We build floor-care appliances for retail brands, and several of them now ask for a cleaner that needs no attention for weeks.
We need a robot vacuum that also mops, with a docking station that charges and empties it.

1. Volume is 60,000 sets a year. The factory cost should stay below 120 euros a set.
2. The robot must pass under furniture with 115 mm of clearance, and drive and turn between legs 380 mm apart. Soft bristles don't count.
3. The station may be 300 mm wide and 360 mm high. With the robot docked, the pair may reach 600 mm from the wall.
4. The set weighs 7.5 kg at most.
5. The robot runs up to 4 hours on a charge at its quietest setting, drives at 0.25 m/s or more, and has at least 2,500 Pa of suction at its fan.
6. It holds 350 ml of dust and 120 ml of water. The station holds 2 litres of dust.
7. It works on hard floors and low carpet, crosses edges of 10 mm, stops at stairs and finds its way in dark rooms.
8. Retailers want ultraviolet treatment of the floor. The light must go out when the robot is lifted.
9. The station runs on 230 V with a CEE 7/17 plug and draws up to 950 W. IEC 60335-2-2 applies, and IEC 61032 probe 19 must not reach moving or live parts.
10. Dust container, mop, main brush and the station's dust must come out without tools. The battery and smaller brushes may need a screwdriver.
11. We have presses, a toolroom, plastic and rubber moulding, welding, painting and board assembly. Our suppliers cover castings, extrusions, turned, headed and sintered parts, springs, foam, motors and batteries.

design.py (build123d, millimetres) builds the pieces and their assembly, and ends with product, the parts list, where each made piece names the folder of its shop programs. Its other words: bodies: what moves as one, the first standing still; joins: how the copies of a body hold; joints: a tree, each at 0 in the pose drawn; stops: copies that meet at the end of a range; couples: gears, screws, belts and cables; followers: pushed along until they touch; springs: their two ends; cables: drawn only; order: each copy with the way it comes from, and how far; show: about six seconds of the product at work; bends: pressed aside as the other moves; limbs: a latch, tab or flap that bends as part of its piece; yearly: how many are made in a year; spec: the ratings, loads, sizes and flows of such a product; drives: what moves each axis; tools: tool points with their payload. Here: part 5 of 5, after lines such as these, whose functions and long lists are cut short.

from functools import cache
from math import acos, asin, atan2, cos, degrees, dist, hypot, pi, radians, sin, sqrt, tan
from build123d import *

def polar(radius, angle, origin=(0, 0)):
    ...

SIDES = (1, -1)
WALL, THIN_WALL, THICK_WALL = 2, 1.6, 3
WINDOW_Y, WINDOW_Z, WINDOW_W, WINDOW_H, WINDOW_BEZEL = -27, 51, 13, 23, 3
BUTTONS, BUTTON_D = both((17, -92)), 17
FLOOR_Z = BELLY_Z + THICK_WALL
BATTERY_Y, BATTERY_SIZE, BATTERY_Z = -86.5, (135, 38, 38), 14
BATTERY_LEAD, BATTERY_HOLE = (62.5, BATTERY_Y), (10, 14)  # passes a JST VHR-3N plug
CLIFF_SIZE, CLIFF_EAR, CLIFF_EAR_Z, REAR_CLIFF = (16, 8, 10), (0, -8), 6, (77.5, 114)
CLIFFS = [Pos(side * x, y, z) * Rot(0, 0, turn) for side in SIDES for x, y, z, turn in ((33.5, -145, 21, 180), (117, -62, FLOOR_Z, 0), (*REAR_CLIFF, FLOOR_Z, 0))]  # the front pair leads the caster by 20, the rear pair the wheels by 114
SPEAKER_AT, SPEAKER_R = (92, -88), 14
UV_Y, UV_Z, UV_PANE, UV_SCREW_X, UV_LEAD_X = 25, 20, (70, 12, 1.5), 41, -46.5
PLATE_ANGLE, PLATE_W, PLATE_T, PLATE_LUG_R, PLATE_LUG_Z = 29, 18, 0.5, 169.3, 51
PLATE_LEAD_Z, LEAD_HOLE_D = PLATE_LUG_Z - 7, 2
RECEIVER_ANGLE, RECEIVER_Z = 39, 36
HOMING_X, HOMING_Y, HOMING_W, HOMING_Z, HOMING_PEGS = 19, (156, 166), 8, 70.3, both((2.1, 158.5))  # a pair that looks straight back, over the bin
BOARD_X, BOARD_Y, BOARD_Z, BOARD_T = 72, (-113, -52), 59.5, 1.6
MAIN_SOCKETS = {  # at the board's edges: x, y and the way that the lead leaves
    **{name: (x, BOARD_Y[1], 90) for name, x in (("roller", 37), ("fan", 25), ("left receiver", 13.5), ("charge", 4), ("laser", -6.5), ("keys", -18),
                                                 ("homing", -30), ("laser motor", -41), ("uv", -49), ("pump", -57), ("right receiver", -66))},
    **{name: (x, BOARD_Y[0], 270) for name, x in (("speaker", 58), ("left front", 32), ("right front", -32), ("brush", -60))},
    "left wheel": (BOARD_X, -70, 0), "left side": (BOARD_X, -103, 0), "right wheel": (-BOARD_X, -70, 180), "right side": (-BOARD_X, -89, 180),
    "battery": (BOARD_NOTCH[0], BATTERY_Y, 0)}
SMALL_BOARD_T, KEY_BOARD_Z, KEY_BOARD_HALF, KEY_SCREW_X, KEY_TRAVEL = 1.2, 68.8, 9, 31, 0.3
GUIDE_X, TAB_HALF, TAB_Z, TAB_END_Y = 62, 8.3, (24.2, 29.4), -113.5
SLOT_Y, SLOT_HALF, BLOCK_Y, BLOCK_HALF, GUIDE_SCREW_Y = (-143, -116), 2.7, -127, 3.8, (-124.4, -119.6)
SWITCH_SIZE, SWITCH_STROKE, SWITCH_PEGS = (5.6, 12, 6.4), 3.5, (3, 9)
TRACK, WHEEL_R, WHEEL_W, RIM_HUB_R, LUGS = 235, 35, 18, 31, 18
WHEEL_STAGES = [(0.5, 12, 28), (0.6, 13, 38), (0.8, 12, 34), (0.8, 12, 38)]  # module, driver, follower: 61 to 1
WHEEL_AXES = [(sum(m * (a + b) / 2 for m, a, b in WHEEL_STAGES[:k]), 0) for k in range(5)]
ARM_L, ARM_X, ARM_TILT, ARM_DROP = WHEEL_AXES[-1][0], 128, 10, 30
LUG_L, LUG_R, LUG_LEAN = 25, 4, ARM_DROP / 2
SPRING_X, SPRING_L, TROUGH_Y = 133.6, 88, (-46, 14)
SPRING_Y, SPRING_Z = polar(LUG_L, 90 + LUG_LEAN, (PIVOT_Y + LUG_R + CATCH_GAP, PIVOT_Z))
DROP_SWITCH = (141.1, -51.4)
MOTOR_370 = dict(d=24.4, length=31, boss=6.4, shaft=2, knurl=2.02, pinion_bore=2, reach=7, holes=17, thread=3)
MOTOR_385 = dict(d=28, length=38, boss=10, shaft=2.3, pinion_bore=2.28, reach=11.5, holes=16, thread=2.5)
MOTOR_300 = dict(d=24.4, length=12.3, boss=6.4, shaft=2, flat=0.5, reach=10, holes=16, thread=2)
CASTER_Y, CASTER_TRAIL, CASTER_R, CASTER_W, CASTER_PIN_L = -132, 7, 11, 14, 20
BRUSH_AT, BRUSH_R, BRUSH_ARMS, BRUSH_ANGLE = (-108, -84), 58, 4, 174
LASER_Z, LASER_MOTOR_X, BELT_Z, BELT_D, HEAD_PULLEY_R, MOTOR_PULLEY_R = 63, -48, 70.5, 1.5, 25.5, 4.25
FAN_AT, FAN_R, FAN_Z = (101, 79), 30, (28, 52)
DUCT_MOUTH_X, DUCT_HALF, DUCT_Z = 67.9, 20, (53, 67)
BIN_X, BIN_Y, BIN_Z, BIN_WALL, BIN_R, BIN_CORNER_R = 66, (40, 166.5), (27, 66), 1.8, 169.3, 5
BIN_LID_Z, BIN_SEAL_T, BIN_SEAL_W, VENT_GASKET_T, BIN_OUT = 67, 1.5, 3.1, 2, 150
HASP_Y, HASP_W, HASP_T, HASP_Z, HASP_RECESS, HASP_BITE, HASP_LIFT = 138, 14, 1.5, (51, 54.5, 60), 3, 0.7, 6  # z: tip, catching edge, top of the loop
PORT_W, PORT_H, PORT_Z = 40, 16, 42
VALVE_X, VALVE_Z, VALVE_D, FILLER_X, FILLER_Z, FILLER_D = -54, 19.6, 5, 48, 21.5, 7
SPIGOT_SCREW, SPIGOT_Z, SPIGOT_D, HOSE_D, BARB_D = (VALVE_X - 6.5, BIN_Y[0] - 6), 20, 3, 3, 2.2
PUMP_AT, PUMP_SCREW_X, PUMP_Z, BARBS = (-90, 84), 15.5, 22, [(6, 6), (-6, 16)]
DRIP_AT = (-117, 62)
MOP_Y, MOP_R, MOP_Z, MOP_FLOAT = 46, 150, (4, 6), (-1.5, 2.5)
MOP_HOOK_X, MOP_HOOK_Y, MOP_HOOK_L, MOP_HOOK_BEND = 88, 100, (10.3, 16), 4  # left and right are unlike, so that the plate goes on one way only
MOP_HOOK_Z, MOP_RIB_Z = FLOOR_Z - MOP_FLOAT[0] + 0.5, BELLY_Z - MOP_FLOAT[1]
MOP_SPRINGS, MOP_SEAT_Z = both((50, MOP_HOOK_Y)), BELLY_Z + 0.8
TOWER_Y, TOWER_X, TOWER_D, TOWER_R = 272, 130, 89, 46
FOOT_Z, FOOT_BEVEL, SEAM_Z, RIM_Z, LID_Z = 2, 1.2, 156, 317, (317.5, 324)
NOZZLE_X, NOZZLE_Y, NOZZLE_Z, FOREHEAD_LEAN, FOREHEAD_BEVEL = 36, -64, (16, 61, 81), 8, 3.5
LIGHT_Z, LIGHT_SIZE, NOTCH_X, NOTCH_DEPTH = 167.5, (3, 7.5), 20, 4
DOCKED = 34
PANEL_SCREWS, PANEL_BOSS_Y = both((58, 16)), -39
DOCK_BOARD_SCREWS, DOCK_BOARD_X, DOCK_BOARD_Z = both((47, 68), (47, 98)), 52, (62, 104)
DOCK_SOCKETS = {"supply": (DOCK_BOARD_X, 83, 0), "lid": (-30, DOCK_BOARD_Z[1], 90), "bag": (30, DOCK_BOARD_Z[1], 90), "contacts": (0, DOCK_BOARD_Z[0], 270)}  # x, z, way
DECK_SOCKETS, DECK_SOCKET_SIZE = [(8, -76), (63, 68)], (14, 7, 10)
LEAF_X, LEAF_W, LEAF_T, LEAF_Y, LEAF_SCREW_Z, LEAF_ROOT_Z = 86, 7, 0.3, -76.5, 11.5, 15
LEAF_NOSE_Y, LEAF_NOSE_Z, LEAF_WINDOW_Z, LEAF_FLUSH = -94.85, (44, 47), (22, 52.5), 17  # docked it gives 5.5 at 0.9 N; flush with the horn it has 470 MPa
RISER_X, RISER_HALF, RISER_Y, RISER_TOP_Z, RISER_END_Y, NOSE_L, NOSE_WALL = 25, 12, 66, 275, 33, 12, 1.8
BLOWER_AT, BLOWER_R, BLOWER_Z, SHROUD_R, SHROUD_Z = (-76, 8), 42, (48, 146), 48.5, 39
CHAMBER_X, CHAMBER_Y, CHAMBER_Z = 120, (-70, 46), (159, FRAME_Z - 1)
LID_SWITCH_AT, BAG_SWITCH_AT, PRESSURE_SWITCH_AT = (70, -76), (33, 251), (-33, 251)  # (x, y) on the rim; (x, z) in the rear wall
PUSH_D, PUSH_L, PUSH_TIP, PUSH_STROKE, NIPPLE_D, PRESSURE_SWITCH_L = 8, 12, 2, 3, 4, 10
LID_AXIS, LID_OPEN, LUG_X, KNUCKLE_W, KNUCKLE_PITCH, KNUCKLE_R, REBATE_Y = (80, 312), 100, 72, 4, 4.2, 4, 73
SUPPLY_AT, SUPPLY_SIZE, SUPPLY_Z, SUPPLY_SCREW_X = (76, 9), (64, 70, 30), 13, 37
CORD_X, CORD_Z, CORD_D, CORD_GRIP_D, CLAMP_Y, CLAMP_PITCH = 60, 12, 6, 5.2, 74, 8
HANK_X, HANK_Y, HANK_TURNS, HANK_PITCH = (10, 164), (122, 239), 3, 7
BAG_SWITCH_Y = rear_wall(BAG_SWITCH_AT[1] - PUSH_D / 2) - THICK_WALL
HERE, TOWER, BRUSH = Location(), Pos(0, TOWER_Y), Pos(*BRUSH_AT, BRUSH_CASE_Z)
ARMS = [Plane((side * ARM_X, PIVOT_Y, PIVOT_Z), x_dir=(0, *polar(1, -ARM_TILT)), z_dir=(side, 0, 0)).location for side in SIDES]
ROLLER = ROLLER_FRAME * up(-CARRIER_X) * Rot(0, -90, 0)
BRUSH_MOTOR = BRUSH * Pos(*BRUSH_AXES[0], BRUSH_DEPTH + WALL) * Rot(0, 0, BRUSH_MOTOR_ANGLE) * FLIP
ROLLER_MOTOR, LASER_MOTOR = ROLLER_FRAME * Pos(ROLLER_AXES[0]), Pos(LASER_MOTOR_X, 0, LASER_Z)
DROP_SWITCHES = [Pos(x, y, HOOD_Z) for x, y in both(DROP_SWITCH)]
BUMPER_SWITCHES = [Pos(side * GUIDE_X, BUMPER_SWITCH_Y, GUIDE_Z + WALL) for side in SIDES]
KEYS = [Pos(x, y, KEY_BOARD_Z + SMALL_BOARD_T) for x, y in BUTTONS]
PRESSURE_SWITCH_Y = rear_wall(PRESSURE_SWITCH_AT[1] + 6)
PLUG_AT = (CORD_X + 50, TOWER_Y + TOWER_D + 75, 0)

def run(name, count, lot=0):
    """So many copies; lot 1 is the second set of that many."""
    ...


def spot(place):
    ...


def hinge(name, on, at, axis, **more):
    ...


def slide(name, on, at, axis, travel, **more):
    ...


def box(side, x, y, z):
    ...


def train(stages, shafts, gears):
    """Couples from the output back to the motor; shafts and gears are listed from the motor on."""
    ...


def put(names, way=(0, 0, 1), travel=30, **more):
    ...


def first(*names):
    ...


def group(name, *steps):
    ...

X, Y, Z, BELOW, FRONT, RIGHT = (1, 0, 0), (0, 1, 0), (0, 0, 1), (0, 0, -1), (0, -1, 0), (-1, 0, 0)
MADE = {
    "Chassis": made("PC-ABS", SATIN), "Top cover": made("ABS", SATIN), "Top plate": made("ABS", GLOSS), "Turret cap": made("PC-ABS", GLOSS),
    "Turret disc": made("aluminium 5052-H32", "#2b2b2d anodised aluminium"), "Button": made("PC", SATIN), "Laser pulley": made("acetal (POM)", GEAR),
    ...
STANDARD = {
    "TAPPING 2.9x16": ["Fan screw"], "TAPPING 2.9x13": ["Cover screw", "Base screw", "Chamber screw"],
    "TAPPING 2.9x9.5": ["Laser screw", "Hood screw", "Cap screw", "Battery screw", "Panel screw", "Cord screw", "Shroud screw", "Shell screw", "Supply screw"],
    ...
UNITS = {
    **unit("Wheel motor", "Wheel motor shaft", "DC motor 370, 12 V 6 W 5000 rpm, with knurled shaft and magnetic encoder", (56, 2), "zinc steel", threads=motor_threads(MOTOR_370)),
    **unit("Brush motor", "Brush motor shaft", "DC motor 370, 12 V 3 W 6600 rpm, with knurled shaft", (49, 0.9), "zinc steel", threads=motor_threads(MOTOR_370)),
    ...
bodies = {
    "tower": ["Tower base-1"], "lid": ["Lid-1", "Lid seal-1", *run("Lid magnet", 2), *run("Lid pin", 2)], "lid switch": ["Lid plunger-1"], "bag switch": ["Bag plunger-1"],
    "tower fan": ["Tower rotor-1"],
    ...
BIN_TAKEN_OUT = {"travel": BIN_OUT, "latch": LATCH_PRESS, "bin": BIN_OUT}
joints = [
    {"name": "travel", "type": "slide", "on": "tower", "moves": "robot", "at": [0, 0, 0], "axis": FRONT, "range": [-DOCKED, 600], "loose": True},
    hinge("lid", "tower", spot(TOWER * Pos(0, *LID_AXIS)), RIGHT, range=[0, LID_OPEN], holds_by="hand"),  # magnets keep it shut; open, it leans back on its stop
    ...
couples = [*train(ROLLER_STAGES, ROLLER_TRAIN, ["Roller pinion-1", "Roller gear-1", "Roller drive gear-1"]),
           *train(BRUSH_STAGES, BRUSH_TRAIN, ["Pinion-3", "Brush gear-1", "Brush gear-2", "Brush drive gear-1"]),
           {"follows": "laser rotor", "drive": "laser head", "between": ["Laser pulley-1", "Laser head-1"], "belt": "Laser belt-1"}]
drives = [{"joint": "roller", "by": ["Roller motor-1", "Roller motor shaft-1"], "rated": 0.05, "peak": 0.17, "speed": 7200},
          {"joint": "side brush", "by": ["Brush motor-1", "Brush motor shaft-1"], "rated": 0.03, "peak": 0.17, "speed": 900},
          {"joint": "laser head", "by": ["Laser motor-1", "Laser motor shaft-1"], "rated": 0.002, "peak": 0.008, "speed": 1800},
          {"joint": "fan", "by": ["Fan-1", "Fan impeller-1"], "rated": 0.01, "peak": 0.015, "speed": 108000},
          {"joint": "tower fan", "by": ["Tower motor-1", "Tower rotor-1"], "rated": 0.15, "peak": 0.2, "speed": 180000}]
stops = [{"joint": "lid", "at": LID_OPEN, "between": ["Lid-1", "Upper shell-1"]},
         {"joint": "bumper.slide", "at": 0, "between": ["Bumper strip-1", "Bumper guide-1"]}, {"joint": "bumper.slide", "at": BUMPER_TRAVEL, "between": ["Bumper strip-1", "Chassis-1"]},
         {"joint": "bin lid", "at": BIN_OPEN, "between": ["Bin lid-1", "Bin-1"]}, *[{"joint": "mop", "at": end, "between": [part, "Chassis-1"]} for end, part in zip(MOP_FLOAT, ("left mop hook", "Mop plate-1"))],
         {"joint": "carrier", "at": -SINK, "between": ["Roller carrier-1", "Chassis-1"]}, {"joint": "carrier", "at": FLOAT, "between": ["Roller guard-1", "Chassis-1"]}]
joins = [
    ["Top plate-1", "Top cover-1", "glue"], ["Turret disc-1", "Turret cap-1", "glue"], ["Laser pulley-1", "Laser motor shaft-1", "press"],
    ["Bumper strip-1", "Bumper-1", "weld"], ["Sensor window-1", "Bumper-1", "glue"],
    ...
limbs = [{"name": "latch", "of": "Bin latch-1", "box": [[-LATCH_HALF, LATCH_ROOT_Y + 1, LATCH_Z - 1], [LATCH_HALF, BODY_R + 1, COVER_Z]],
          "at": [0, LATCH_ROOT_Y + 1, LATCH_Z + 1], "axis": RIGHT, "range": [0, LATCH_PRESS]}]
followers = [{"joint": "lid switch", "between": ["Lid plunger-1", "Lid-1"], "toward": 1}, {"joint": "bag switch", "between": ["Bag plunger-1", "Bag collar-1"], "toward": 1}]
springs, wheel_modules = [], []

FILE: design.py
for k, (side, name, arm) in enumerate(zip(SIDES, ("left", "right"), ARMS)):
    n, out, inward = k + 1, (side, 0, 0), (-side, 0, 0)
    case, lid, hood = [f"{name.title()} {piece}-1" for piece in ("arm case", "arm lid", "hood")]
    shafts = [f"{name} {shaft}" for shaft in ("rotor", "gear 1", "gear 2", "gear 3", "wheel")]
    gears = [f"{gear}-{n}" for gear in ("Pinion", "First gear", "Second gear", "Third gear", "Axle gear")]
    motor, pins = [f"Wheel motor-{n}", f"Wheel motor shaft-{n}"], run("Wheel gear pin", 3, k)
    bodies |= {f"{name} arm": [case, lid, motor[0], *run("Arm screw", 3, k), *run("Wheel motor screw", 2, k), *pins, f"Inner bush-{n}", f"Outer bush-{n}"],
               shafts[0]: [motor[1], gears[0]], **{shaft: [gear] for shaft, gear in zip(shafts[1:4], gears[1:4])},
               shafts[4]: [f"Axle-{n}", gears[4], f"Wheel-{n}", f"Tyre-{n}"],
               f"{name} drop switch": [f"Drop plunger-{n}"], f"{name} bumper switch": [f"Bumper plunger-{n}"], f"{name} button": [f"Button-{n}", f"Key plunger-{n}"]}
    joints += [hinge(f"{name} arm", "robot", spot(arm), RIGHT, range=[0, ARM_DROP], lifted=True, holds_by="load"),  # the robot's weight keeps it up
               *[hinge(shaft, f"{name} arm", spot(arm * Pos(axis)), X) for shaft, axis in zip(shafts, WHEEL_AXES)],
               slide(f"{name} drop switch", "robot", spot(DROP_SWITCHES[k]), Y, SWITCH_STROKE),
               slide(f"{name} bumper switch", "robot", spot(BUMPER_SWITCHES[k]), Y, SWITCH_STROKE),
               slide(f"{name} button", "robot", spot(KEYS[k]), BELOW, KEY_TRAVEL, holds_by=[f"Key switch-{n}", f"Key plunger-{n}"])]
    couples += train(WHEEL_STAGES, shafts, gears)
    drives.insert(k, {"joint": shafts[4], "by": motor, "rated": 0.15, "peak": 0.6, "speed": 490})
    stops += [{"joint": f"{name} arm", "at": end, "between": [case, hood]} for end in (0, ARM_DROP)]
    followers += [{"joint": f"{name} drop switch", "between": [f"Drop plunger-{n}", lid], "toward": -1},
                  {"joint": f"{name} bumper switch", "between": [f"Bumper plunger-{n}", "Bumper strip-1"], "toward": -1},
                  {"joint": f"{name} contact", "between": [f"{name} contact", f"Charging plate-{n}"], "toward": -1}]
    limbs += [{"name": f"{name} contact", "of": f"Dock contact-{n}", "box": [[-LEAF_W, LEAF_NOSE_Y - 1, LEAF_ROOT_Z], [LEAF_W, LEAF_Y + 1, LEAF_WINDOW_Z[1]]],
               "at": spot(TOWER * Pos(side * LEAF_X, LEAF_Y, LEAF_ROOT_Z)), "axis": RIGHT, "range": [0, LEAF_FLUSH]},
              {"name": f"{name} hasp", "of": "Bin lid-1", "box": box(side, (BIN_X - HASP_T - 1, BIN_X + 1), (HASP_Y - HASP_W, HASP_Y + HASP_W), (HASP_Z[0] - 1, BIN_LID_Z - 0.5)),
               "at": [side * (BIN_X - HASP_T / 2), HASP_Y, BIN_LID_Z - 0.5], "axis": [0, -side, 0], "range": [0, HASP_LIFT], "after": BIN_TAKEN_OUT},
              {"name": f"{name} mop hook", "of": "Mop plate-1", "box": box(side, (MOP_HOOK_X - 1, MOP_HOOK_X + 3), (MOP_HOOK_Y - 9, MOP_HOOK_Y + 9), (MOP_Z[1] + 0.5, MOP_HOOK_Z + 3)),
               "at": [side * (MOP_HOOK_X + 1.1), MOP_HOOK_Y, MOP_Z[1] + 0.5], "axis": [0, -side, 0], "range": [0, MOP_HOOK_BEND]}]
    springs += [{"copy": f"Wheel spring-{n}", "from": [f"{name} arm", [side * SPRING_X, SPRING_Y, SPRING_Z]], "to": ["robot", [side * SPRING_X, SPRING_Y + SPRING_L, SPRING_Z]]},
                {"copy": f"Bumper spring-{n}", "from": ["bumper", [side * GUIDE_X, SLOT_Y[0], sum(TAB_Z) / 2]], "to": ["robot", [side * GUIDE_X, BLOCK_Y, sum(TAB_Z) / 2]]},
                {"copy": f"Mop spring-{n}", "from": ["mop", [*MOP_SPRINGS[k], MOP_Z[1]]], "to": ["robot", [*MOP_SPRINGS[k], MOP_SEAT_Z]]}]
    joins += [[gears[0], motor[1], "press"], [gears[4], f"Axle-{n}", "press"], [f"Wheel-{n}", f"Axle-{n}", "press"], [f"Tyre-{n}", f"Wheel-{n}", "overmould"],
              *[[piece, case, "press"] for piece in (*pins, f"Inner bush-{n}")], [f"Outer bush-{n}", lid, "press"], [f"Drop switch-{n}", hood, "press"],
              [f"Bumper switch-{n}", f"Bumper guide-{n}", "press"], [f"Key switch-{n}", "Key board-1", "solder"]]
    wheel_modules += [
        group(f"{name} wheel", first(f"Wheel-{n}"), put(f"Tyre-{n}", out), put(f"Axle-{n}", out)),
        group(f"{name} arm lid", first(lid), put(f"Outer bush-{n}", inward)),
        group(f"{name} wheel module", first(case), put(motor, inward, 40), put(run("Wheel motor screw", 2, k), out), put([*pins, f"Inner bush-{n}"], out),
              put(gears[0], out), put([gears[1], gears[3]], out), put(gears[2], out), put(f"@{name} wheel", inward), put(gears[4], out), put(f"@{name} arm lid", out),
              put(run("Arm screw", 3, k), out), put(hood, (0, *polar(1, 90 + LUG_LEAN)), 50, turn={"at": spot(arm), "axis": X, "angle": LUG_LEAN}),
              put(f"Pivot cap-{n}", BELOW), put(run("Cap screw", 2, k), BELOW),
              put([f"Drop switch-{n}", f"Drop plunger-{n}"]), put(f"Wheel spring-{n}"))]

order = [
    *wheel_modules,
    group("caster", first("Caster fork-1"), put("Caster stem-1"), put("Caster roller-1", BELOW), put("Caster pin-1", X)),
    group("brush motor", first("Brush lid-1"), put(["Brush motor-1", "Brush motor shaft-1"]), put(run("Brush motor screw", 2), BELOW), put("Pinion-3", BELOW)),
    group("brush drive", first("Brush case-1"), put(run("Brush gear pin", 2)), put("Brush drive gear-1"), put("Brush gear-2"), put("Brush gear-1"), put("@brush motor")),
    group("side brush", first("Brush hub-1"), *[put(tuft, (*polar(1, BRUSH_ANGLE + 360 / BRUSH_ARMS * k), 0)) for k, tuft in enumerate(run("Brush tuft", BRUSH_ARMS))]),
    group("roller", first("Roller core-1"), put("Roller blade-1"), put("Roller socket-1", X), put("Roller journal-1", RIGHT),
          *[put(name, list((ROLLER * Rot(angle, 0, 0)).z_axis.direction)) for name, angle in zip(run("Bristle row", 2), (90, 270))],
          put(["Idle bearing outer-1", "Idle bearing inner-1"], RIGHT), put("Idle cap-1", RIGHT)),
    group("roller drive", first("Roller gear case-1"), put(["Roller motor-1", "Roller motor shaft-1"], RIGHT), put(run("Roller motor screw", 2), X),
          put(["Drive bearing outer-1", "Drive bearing inner-1"], X), put("Roller drive gear-1", X), put("Roller gear pin-1", X), put("Roller gear-1", X), put("Roller pinion-1", X),
          put("Roller gear lid-1", X), put(run("Roller lid screw", 3), X)),
    group("roller module", first("Roller carrier-1"), put("@roller", BELOW, 50), put("@roller drive", X, 50), put(run("Roller case screw", 2), RIGHT, 190), put("Throat seal-1", Y)),
    group("guard", first("Roller guard-1"), put("Guard lip-1", BELOW, 8)),
    group("bumper", first("Bumper-1"), put("Sensor window-1", X), put("Bumper strip-1", BELOW)),
    group("duct", first("Fan duct-1"), put("Duct gasket-1", RIGHT)),
    group("laser", first("Laser base-1", "Laser head-1"), put(["Laser motor-1", "Laser motor shaft-1"], BELOW), put(run("Laser motor screw", 2)), put("Laser pulley-1"),
          {"put": ["Laser belt-1"], "in_place": "wound"}),
    group("keys", first("Key board-1"), *[put([f"Key switch-{n}", f"Key plunger-{n}"]) for n in (1, 2)]),
    group("top", first("Top cover-1"), put("Turret cap-1"), put(run("Turret screw", 5), BELOW), put("Turret disc-1"), put("@laser", BELOW, 50), put(run("Laser screw", 4), BELOW),
          put(run("Button", 2), BELOW), put("@keys", BELOW), put(run("Key board screw", 2), BELOW), put(run("Homing receiver", 2), BELOW), put("Top plate-1")),
    group("battery", first("Battery-1"), put("Battery pad-1")),
    group("mop", first("Mop plate-1"), put("Mop pad-1", BELOW), put(run("Mop spring", 2))),
    group("bin lid", first("Bin lid-1"), put(["Bin seal-1", "Notch seal-1"], BELOW), put("Vent gasket-1", X), put("Filter-1", BELOW), put("Bin latch-1"), put("Latch screw-1")),
    group("bin", first("Bin-1"), put("Water tank-1", BELOW), put(["Filler plug-1", "Tank valve-1", "Air valve-1"], FRONT), put(["Inlet flap-1", "Outlet flap-1"], Y, 8),
          put("@bin lid"), put("Lid pin-3", X, 14), put("Lid pin-4", RIGHT, 14)),
    group("robot", first("Chassis-1"), put("@caster", BELOW, 50), put("Caster clip-1", RIGHT, 10),
          put([*run("Cliff sensor", 6), "Speaker-1", "UV pane-1", "Pump-1", "Tank spigot-1", "Wall sensor-1", *run("Docking receiver", 2), *run("Charging plate", 2)], Z, 60),
          put("UV board-1", Z, 60), put([*run("UV screw", 2), *run("Pump screw", 2), *run("Cliff screw", 6), "Spigot screw-1"]), put("@brush drive", Z, 60), put(run("Brush case screw", 3)),
          put("@roller module", Z, 70), put(run("Carrier clamp", 2)), put(run("Clamp screw", 4)),
          put("@left wheel module", Z, 70), put("@right wheel module", Z, 70), put(run("Hood screw", 6)),
          put(run("Fan grommet", 3)), put(["Fan-1", "Fan impeller-1"], Z, 50), put("Fan gasket-1"), put("@duct"), put(run("Fan screw", 3)),
          put("@bumper", FRONT, 190), put(run("Bumper spring", 2)), put(run("Bumper guide", 2)), put(run("Guide screw", 4)),
          *[put([f"Bumper switch-{n}", f"Bumper plunger-{n}"]) for n in (1, 2)],
          put("Main board-1"), put(run("Board screw", 4)), put("@top", Z, 70), put(run("Cover screw", 8), BELOW, 70),
          put("@battery", BELOW, 50), put("Battery cover-1", BELOW), put(run("Battery screw", 4), BELOW), put("@guard", BELOW),
          put("@side brush", BELOW), put("Brush screw-1", BELOW), put("@mop", BELOW), put("@bin", Y, BIN_OUT)),
    group("panel", first("Recess panel-1"), put("Nozzle seal-1", FRONT), put(run("Dock contact", 2) + run("Beacon lens", 2), Y, 50), put(run("Contact screw", 2), Y, 40),
          put("Dock board-1", Y), put(run("Dock board screw", 4), Y)),
    group("riser", first("Left riser-1"), put("Right riser-1", RIGHT), put("Riser gasket-1", FRONT, 20)),
    group("shroud", first("Motor shroud-1"), put("Lower mount-1", Z, 110), put("Silencer-1", Z, 110), put(["Tower motor-1", "Tower rotor-1"], Z, 110), put("Upper mount-1")),
    group("lower shell", first("Lower shell-1"), put("@shroud", BELOW, 160), put(run("Shroud screw", 3), BELOW, 20), put(["Deck gasket-1", *run("Deck socket", 2)])),
    group("chamber", first("Bag chamber-1"), put(["Lid switch-1", "Lid plunger-1"]), put(["Bag switch-1", "Bag plunger-1"], FRONT), put("Pressure switch-1", Y)),
    group("upper shell", first("Upper shell-1"), put("Light guide-1", Y, 20), put("Status lamp-1", Y, 20), put(run("Frame magnet", 2))),
    group("lid", first("Lid-1"), put(["Lid seal-1", *run("Lid magnet", 2)], BELOW)),
    group("bag", first("Bag-1"), put("Bag collar-1", Y)),
    first("Tower base-1"), put(run("Foot", 4), BELOW), put("@panel", FRONT, 60), put(run("Panel screw", 2), Y, 12),
    {"put": ["@riser"], "path": [[0, 28, 0], [0, 0, 100]]}, put("Supply-1"), put(run("Supply screw", 2)), put("Cord sleeve-1", Y), put("Cord clamp-1"), put(run("Cord screw", 2)),
    put("Mains plug-1"), put("@lower shell", Z, 300), put(run("Base screw", 4), BELOW, 90),
    {"put": ["@chamber"], "path": [[0, -14, 0], [0, 0, 140]]}, put(run("Chamber screw", 4)), put(run("Riser screw", 2), Y, 40),
    put("Motor filter-1", Z, 160), put("Filter cage-1", Z, 160), put("Chamber gasket-1"),
    put("@upper shell", Z, 170), put(run("Shell screw", 4)), {"put": ["@bag"], "path": [[0, -10, 0], [0, 0, 160]]},
    put("@lid"), put("Lid pin-1", X, 14), put("Lid pin-2", RIGHT, 14), put("@robot", FRONT, 200)]


def lead(d, finish, *route, start="robot", end="robot"):
    """A cable through the corners of its route, bent at a good three diameters."""
    points = [Vector(corner) for corner in route]
    ways = [(b - a).normalized() for a, b in zip(points, points[1:])]
    through = [(points[0], ways[0])]
    for corner, before, after in zip(points[1:], ways, ways[1:]):
        reach = 3.1 * d * tan(radians(before.get_angle(after)) / 2) + 0.2
        through += [(corner - before * reach, before), (corner + after * reach, after)]
    through += [(points[-1], ways[-1])]
    bodies_on_way = [start] * (len(through) - 1) + [end]
    return {"d": d, "finish": finish, "through": [[body, [round(v, 2) for v in at], [round(v, 3) for v in way]] for body, (at, way) in zip(bodies_on_way, through)]}


def twin(d, *route, draw=lead, **ends):
    points, wires = [Vector(corner) for corner in route], []
    for side, colour in zip(SIDES, (RED, BLACK)):
        aside = Vector(1, 1, 1) * 0.37 * d * side
        moved = [point + aside for point in points]
        for end, near in ((0, 1), (-1, -2)):
            way = (points[near] - points[end]).normalized()
            moved[end] -= way * aside.dot(way)
        wires.append(draw(d, colour, *map(tuple, moved), **ends))
    return wires

def plug(name, straight, aside=0):
    """The first two corners of a lead that leaves a socket of the main board."""
    x, y, heading = MAIN_SOCKETS[name]
    return [(*polar(aside, heading + 90, polar(out, heading, (x, y))), LOOM_Z) for out in (0, straight)]


def service_loop(name, *route):
    """From a socket at the main board's rear edge up under the deck. The slack lets the top cover be held 150 up while its leads are plugged."""
    start = plug(name, 8)
    return [*start, (*start[1][:2], LOOP_Z), *[(x, y, LOOP_Z) for x, y in route]]


def tower_lead(d, finish, *route):
    return lead(d, finish, *[(x, y + TOWER_Y, z) for x, y, z in route], start="tower", end="tower")


def tabs(place, motor):
    return [(place * Pos(way * (motor["d"] / 2 - 4), 0, -motor["length"] - 3)).position for way in SIDES]


def at_rear(side, angle, radius, z):
    return *polar(radius, 90 - side * angle), z


LOOM_Z, LOW_LOOM_Z, HIGH_LOOM_Z, LOOP_Z, DOCK_LOOM_Y = BOARD_Z + BOARD_T + 2.4, 54, 71, 73.5, PANEL_BOSS_Y - 2.4
(FRONT_SOCKET, REAR_SOCKET), DECK_PLUG_Z = DECK_SOCKETS, (SEAM_Z - DECK_SOCKET_SIZE[2], SEAM_Z + 1)
BATTERY_SOCKET, SLACK_X, SLACK_Z = (BATTERY_LEAD[0], BATTERY_Y + 2.6), 87, (59, 73)
RED, BLACK, HOSE = "red plastic", "black plastic", "white rubber"
TO_PLATE = [[(side * 72, 136, LOOM_Z), at_rear(side, PLATE_ANGLE, 156, PLATE_LEAD_Z), at_rear(side, PLATE_ANGLE, PLATE_LUG_R - 3, PLATE_LEAD_Z)] for side in SIDES]
TO_RECEIVER = [[at_rear(side, RECEIVER_ANGLE, 160, z) for z in (LOOM_Z, RECEIVER_Z + 5)] for side in SIDES]
HOSE_IN, HOSE_OUT = [(PUMP_AT[0] + x, PUMP_AT[1] - 29, PUMP_Z + z) for x, z in BARBS]
HANK = [(x, y, CORD_D / 2) for inset in range(0, HANK_TURNS * HANK_PITCH, HANK_PITCH)
        for x, y in ((HANK_X[0] + inset, HANK_Y[0] + inset), (HANK_X[0] + inset, HANK_Y[1] - inset),
                     (HANK_X[1] - inset, HANK_Y[1] - inset), (HANK_X[1] - inset, HANK_Y[0] + inset + HANK_PITCH))]

# Rails   230 V, 4 A: plug, cord, clamp, the supply's fuse; its relay switches the tower motor (brown and blue leads)
#         19 V, 1 A: supply, dock board (on only with the robot there), dock contacts, charging plates, the main board's charger chip (16.8 V, 0.85 A),
#         which feeds the pack with the robot off or flat
#         14.4 V, 6 A peak: battery (protection, thermistor), fuse F1 of 6.3 A, main switch Q1; it feeds the four bridges, the fan and the UV diodes
#         5 V, 3 A: step-down converter; laser (switched), laser motor, pump, loudspeaker.  3.3 V, 1 A: regulator; controller, Linux module with Wi-Fi, gyroscope, sensors
# Drives  a bridge each, which limits the current: wheels 0.7 A (DRV8871; six-core leads with the encoders' lines), roller 2 A and side brush 0.4 A (DRV8870, read at a shunt)
#         fan: its own commutation, with speed lines; laser motor, pump and UV diodes: a low-side switch each. No brakes: the bridges short the motors
# Inputs  side harnesses: drop switch, side cliff sensor, wall sensor; front harnesses: bumper switch, front cliff sensor;
#         rear harnesses: docking receiver, rear cliff sensor; homing receivers, keys and laser: a lead each
#         tower: lid switch, bag switch and pressure switch (bag full, riser blocked), through the deck sockets. The robot orders an emptying by pulsing its charging current
# Stop    the start key, a dropped wheel, the bumper, a cliff or a stalled brush makes the controller brake all bridges and put out the UV diodes;
#         held down, the start key opens the main switch without the controller. The lid and bag switches lie in series with the tower relay's coil
cables = [
    *twin(1.8, (*BATTERY_SOCKET, BATTERY_Z + BATTERY_SIZE[2]), (*BATTERY_SOCKET, SLACK_Z[1]), (SLACK_X, BATTERY_Y + 2, SLACK_Z[1]), (SLACK_X, BATTERY_Y - 2, SLACK_Z[0]),
          *plug("battery", 8, -2)[::-1]),  # its slack lets the pack out of its bay to be unplugged
    lead(1.4, RED, *plug("charge", 10, -1), (7, -30, LOW_LOOM_Z), (7, 26, LOW_LOOM_Z), (73, 28, LOW_LOOM_Z), (73, 50, HIGH_LOOM_Z), (73, 108, HIGH_LOOM_Z), *TO_PLATE[0]),
    lead(1.4, BLACK, *plug("charge", 5, 1), (0, -45, LOW_LOOM_Z), (-72, -38, LOW_LOOM_Z), (-72, 10, LOOM_Z), *TO_PLATE[1]),
    *twin(1, *plug("left receiver", 10), (13.5, -30, LOW_LOOM_Z), (13.5, 22, LOW_LOOM_Z), (76, 24, LOW_LOOM_Z), (76, 50, HIGH_LOOM_Z), (76, 102, HIGH_LOOM_Z), *TO_RECEIVER[0]),
    *twin(1, *plug("right receiver", 10), (-78, -28, LOOM_Z), (-78, 98, LOOM_Z), *TO_RECEIVER[1]),
    *twin(1.4, *plug("fan", 10), (25, -28, LOW_LOOM_Z), (25, 17, LOW_LOOM_Z), (81, 19, LOW_LOOM_Z), (81, 43, LOW_LOOM_Z - 4), (81, 44, 24), (*polar(17, 240, FAN_AT), 24)),
    *twin(1.1, *plug("pump", 10), (-75, -22, LOOM_Z), (-75, 110, LOOM_Z), (-75, 118, PUMP_Z + 7), (PUMP_AT[0], 118, PUMP_Z + 7), (PUMP_AT[0], PUMP_AT[1] + 24, PUMP_Z + 7)),
    *twin(1.1, *plug("uv", 10), (-67, -22, 57), (-67, 16, 57), (UV_LEAD_X, UV_Y, 50), (UV_LEAD_X, UV_Y, UV_Z + SMALL_BOARD_T)),
    *twin(1.1, *service_loop("laser", (-6.5, -60), (74, -60), (74, -51), (8, -51)), (0, -37, LASER_Z - 2), (0, -27, LASER_Z - 2)),
    *twin(1, *service_loop("keys", (-18, -60), (-74, -60), (-74, -69)), (0, -69, 72.4), (0, BUTTONS[0][1] + KEY_BOARD_HALF, 72.4)),
    *[wire for side, x in zip(SIDES, (41, 44)) for wire in twin(1, *service_loop("homing", (x, -44), (x, 152.4), (side * HOMING_X, 152.4), (side * HOMING_X, HOMING_Y[0])))],
    *twin(1, *plug("speaker", 9), (88, -112, 50), (*SPEAKER_AT, 38), (*SPEAKER_AT, FLOOR_Z + WALL + 7)),
    *twin(1.1, *plug("right side", 10, 3), (-102, -89, HIGH_LOOM_Z), (-137, -89, HIGH_LOOM_Z), (-154, -56, HIGH_LOOM_Z), (-154, WINDOW_Y, HIGH_LOOM_Z), (-154, WINDOW_Y, WINDOW_Z + 11)),
    lead(HOSE_D, HOSE, (VALVE_X, BIN_Y[0] - 13, VALVE_Z), (VALVE_X, 16, 22), (-77, 17, 24), (HOSE_IN[0], 46, HOSE_IN[2]), HOSE_IN),
    lead(HOSE_D, HOSE, HOSE_OUT, (HOSE_OUT[0], 42.5, HOSE_OUT[2]), (DRIP_AT[0], 42.5, HOSE_OUT[2]), (*DRIP_AT, HOSE_OUT[2] + 1), (*DRIP_AT, FLOOR_Z + 6)),
    tower_lead(CORD_D, "black rubber", (PLUG_AT[0], PLUG_AT[1] - TOWER_Y, 18), (PLUG_AT[0], HANK[-1][1], 16), *HANK[::-1], (CORD_X, HANK_Y[0], CORD_Z),
               (CORD_X, SUPPLY_AT[1] + SUPPLY_SIZE[1] / 2 + 16, CORD_Z), (CORD_X, SUPPLY_AT[1] + SUPPLY_SIZE[1] / 2, SUPPLY_Z + 4)),
    *twin(1.4, (70, -16, SUPPLY_Z + SUPPLY_SIZE[2]), *[(x, y, DOCK_SOCKETS["supply"][1]) for x, y in ((70, -16), (70, DOCK_LOOM_Y), (DOCK_BOARD_X, DOCK_LOOM_Y))], draw=tower_lead),
    # Slack under the deck lets the lower shell be held over the riser while it is plugged; the lamp's lets the upper shell be held over the chamber
    *[wire for name, socket, z, loop in (("lid", FRONT_SOCKET, 120, [(100, DOCK_LOOM_Y), (100, -66), (FRONT_SOCKET[0], -66)]), ("bag", REAR_SOCKET, 128, [(112, -30), (112, 0), (-12, 0), (-12, 22), (REAR_SOCKET[0], 22)]))
      for wire in twin(1, *[(DOCK_SOCKETS[name][0], DOCK_LOOM_Y, at) for at in (DOCK_BOARD_Z[1], z)], *[(*at, z) for at in (*loop, socket)], (*socket, DECK_PLUG_Z[0]), draw=tower_lead)],
    *twin(1, (*FRONT_SOCKET, DECK_PLUG_Z[1]), (*FRONT_SOCKET, 275), *[(-9, FRONT_SOCKET[1], z) for z in (275, LIGHT_Z)], (-1.5, -75.5, LIGHT_Z), draw=tower_lead),
    *twin(1, *[(FRONT_SOCKET[0] + 4, FRONT_SOCKET[1], z) for z in (DECK_PLUG_Z[1], 164)], (20, -81.6, 168), (LID_SWITCH_AT[0], -81.6, 168), (*LID_SWITCH_AT, 185),
          (*LID_SWITCH_AT, CHAMBER_Z[1] - PUSH_L), draw=tower_lead),
    *twin(1, (*REAR_SOCKET, DECK_PLUG_Z[1]), (*REAR_SOCKET, BAG_SWITCH_AT[1]), *[(BAG_SWITCH_AT[0], y, BAG_SWITCH_AT[1]) for y in (REAR_SOCKET[1], BAG_SWITCH_Y + PUSH_L)], draw=tower_lead),
    *twin(1, *[(REAR_SOCKET[0] - 4, REAR_SOCKET[1], z) for z in (DECK_PLUG_Z[1], 225)], (34, 81, 236), (PRESSURE_SWITCH_AT[0], 81, 236),
          *[(PRESSURE_SWITCH_AT[0], y, PRESSURE_SWITCH_AT[1]) for y in (REAR_SOCKET[1], PRESSURE_SWITCH_Y + PRESSURE_SWITCH_L)], draw=tower_lead)]
for k, (side, name, colour) in enumerate(zip(SIDES, ("left", "right"), (RED, BLACK))):
    encoder, front_cliff, side_cliff, rear_cliff = (ARMS[k] * Pos(-8.6, 0, -MOTOR_370["length"] - 6)).position, *map(spot, CLIFFS[3 * k:3 * k + 3])
    roller, brush, laser = [tabs(*motor)[k] for motor in ((ROLLER_MOTOR, MOTOR_385), (BRUSH_MOTOR, MOTOR_370), (LASER_MOTOR, MOTOR_300))]
    blower = (BLOWER_AT[0] + 36, BLOWER_AT[1] + 1.3 * side)
    cables += [
        *twin(1.2, *plug(f"{name} wheel", 8), (side * 82, encoder.Y, encoder.Z), encoder, end=f"{name} arm"),
        *twin(1, *plug(f"{name} side", 10), (side * 102, -86, 68.5), (side * 137, -86, 68.5), (side * 151, -58, 68.5), (side * 151, -43, 68.5),
             (side * (DROP_SWITCH[0] + SWITCH_SIZE[0] / 2), -43, 68.5)),
        *twin(1, *plug(f"{name} side", 6, 2.5 * side), (side * 75, -68.5, 48), (side * 76, -68, 23), (side * 96, -67.5, 23), (side * (abs(side_cliff[0]) - CLIFF_SIZE[0] / 2), -64.5, 23)),
        *twin(1, *plug(f"{name} front", 20, -1.5 * side), (*front_cliff[:2], 46), (*front_cliff[:2], front_cliff[2] + CLIFF_SIZE[2])),
        *twin(1, *[at_rear(side, RECEIVER_ANGLE - 1, 160, z) for z in (RECEIVER_Z + 5, 48)], (*rear_cliff[:2], 48), (*rear_cliff[:2], rear_cliff[2] + CLIFF_SIZE[2])),  # goes on from the docking receiver
        *twin(1, *plug(f"{name} front", 14, 1.5 * side), (side * 51, -136, 50), (side * 51, -136, 35), (side * (GUIDE_X - SWITCH_SIZE[0] / 2), -136, 35)),
        lead(1.4, colour, *plug("roller", 11, -side), *([(36, roller.Y, roller.Z)] if k else []), roller, end="carrier"),
        lead(1.2, colour, *plug("brush", 10, -side), (-72, -124, HIGH_LOOM_Z), (brush.X, brush.Y, HIGH_LOOM_Z), brush),
        lead(1, colour, *plug("laser motor", 9 - side, -0.6 * side), (-98, -43 - side, 68), (-98, -30 - side, 68), (LASER_MOTOR_X + 16 * side, -20, 56),
             (LASER_MOTOR_X + 16 * side, 0, laser.Z), laser),
        tower_lead(2, ("brown plastic", "blue plastic")[k], (SUPPLY_AT[0] - SUPPLY_SIZE[0] / 2, blower[1], 20),
                   *[(x - 1.3 * side, y, 20) for x, y in ((34, blower[1]), (34, blower[1] - 36))], *[(1.3 * side - 105, y, 20) for y in (blower[1] - 36, blower[1])],  # service loop
                   (*blower, 20), (*blower, BLOWER_Z[0] + 18)),
        tower_lead(1.4, colour, (side, DOCK_LOOM_Y, DOCK_BOARD_Z[0]), (side, DOCK_LOOM_Y, 57.4), (side * LEAF_X, DOCK_LOOM_Y, 57.4), (side * LEAF_X, DOCK_LOOM_Y, LEAF_SCREW_Z - 3.4),
                   (side * LEAF_X, LEAF_Y + LEAF_T, LEAF_SCREW_Z - 3.4))]

RUN = 260
WHEEL_TURN = degrees(RUN / WHEEL_R)
product = {
    "name": "Laser robot vacuum with self-emptying tower",
    "yearly": 60000,
    "pieces": {**{name: {"folder": name.lower().replace(" ", "_"), **piece} for name, piece in MADE.items()},
               **{name: {"bought": standard} for standard, names in STANDARD.items() for name in names}, **UNITS},
    "bodies": bodies, "joints": joints, "joins": joins, "stops": stops, "couples": couples, "followers": followers, "springs": springs, "drives": drives,
    "limbs": limbs,
    "bends": [*[[tuft, other] for tuft in run("Brush tuft", BRUSH_ARMS) for other in ("Tyre-2", "Wheel-2", "Roller guard-1")],
              ["Throat seal-1", "Bin-1"], ["Throat seal-1", "Water tank-1"], ["Nozzle seal-1", "Bin-1"]],
    "tools": [{"on": "Bin-1", "at": [0, sum(BIN_Y) / 2, BIN_Z[0]], "payload_kg": 0.25}],  # a full tank and a full bin
    "cables": cables,
    "order": order,
    "show": [{"move": {"laser head": 360, "fan": 720}, "seconds": 0.5, "steady": True},
             {"move": {"travel": RUN, "left wheel": WHEEL_TURN, "right wheel": WHEEL_TURN, "caster roller": degrees(RUN / CASTER_R), "side brush": 720, "roller": 1440,
                       "laser head": 1440, "fan": 2880}, "seconds": 1.3, "steady": True},
             {"move": {"travel": -DOCKED, "left wheel": -degrees(DOCKED / WHEEL_R), "right wheel": -degrees(DOCKED / WHEEL_R), "caster roller": -degrees(DOCKED / CASTER_R),
                       "laser head": 2520}, "seconds": 1.3},
             {"move": {"tower fan": 1440}, "seconds": 0.9, "steady": True},
             {"move": {"lid": LID_OPEN}, "seconds": 1.5}],
    "spec": {"grams": 6700,  # an estimate: 3.2 kg for the robot and 3.5 kg for the tower
             "volts": 230, "watts": 950, "run_hours": 4,
             "flows": [{"of": "air", "in": [DUCT_MOUTH_X + 2, FAN_AT[1], sum(DUCT_Z) / 2], "out": [FAN_AT[0] + 44, FAN_AT[1] - 22, sum(FAN_Z) / 2], "bore": 6},
                       {"of": "air", "in": [0, TOWER_Y + NOZZLE_Y + 2, PORT_Z], "out": [0, TOWER_Y + RISER_END_Y + 2, RISER_TOP_Z], "bore": 15}]}}
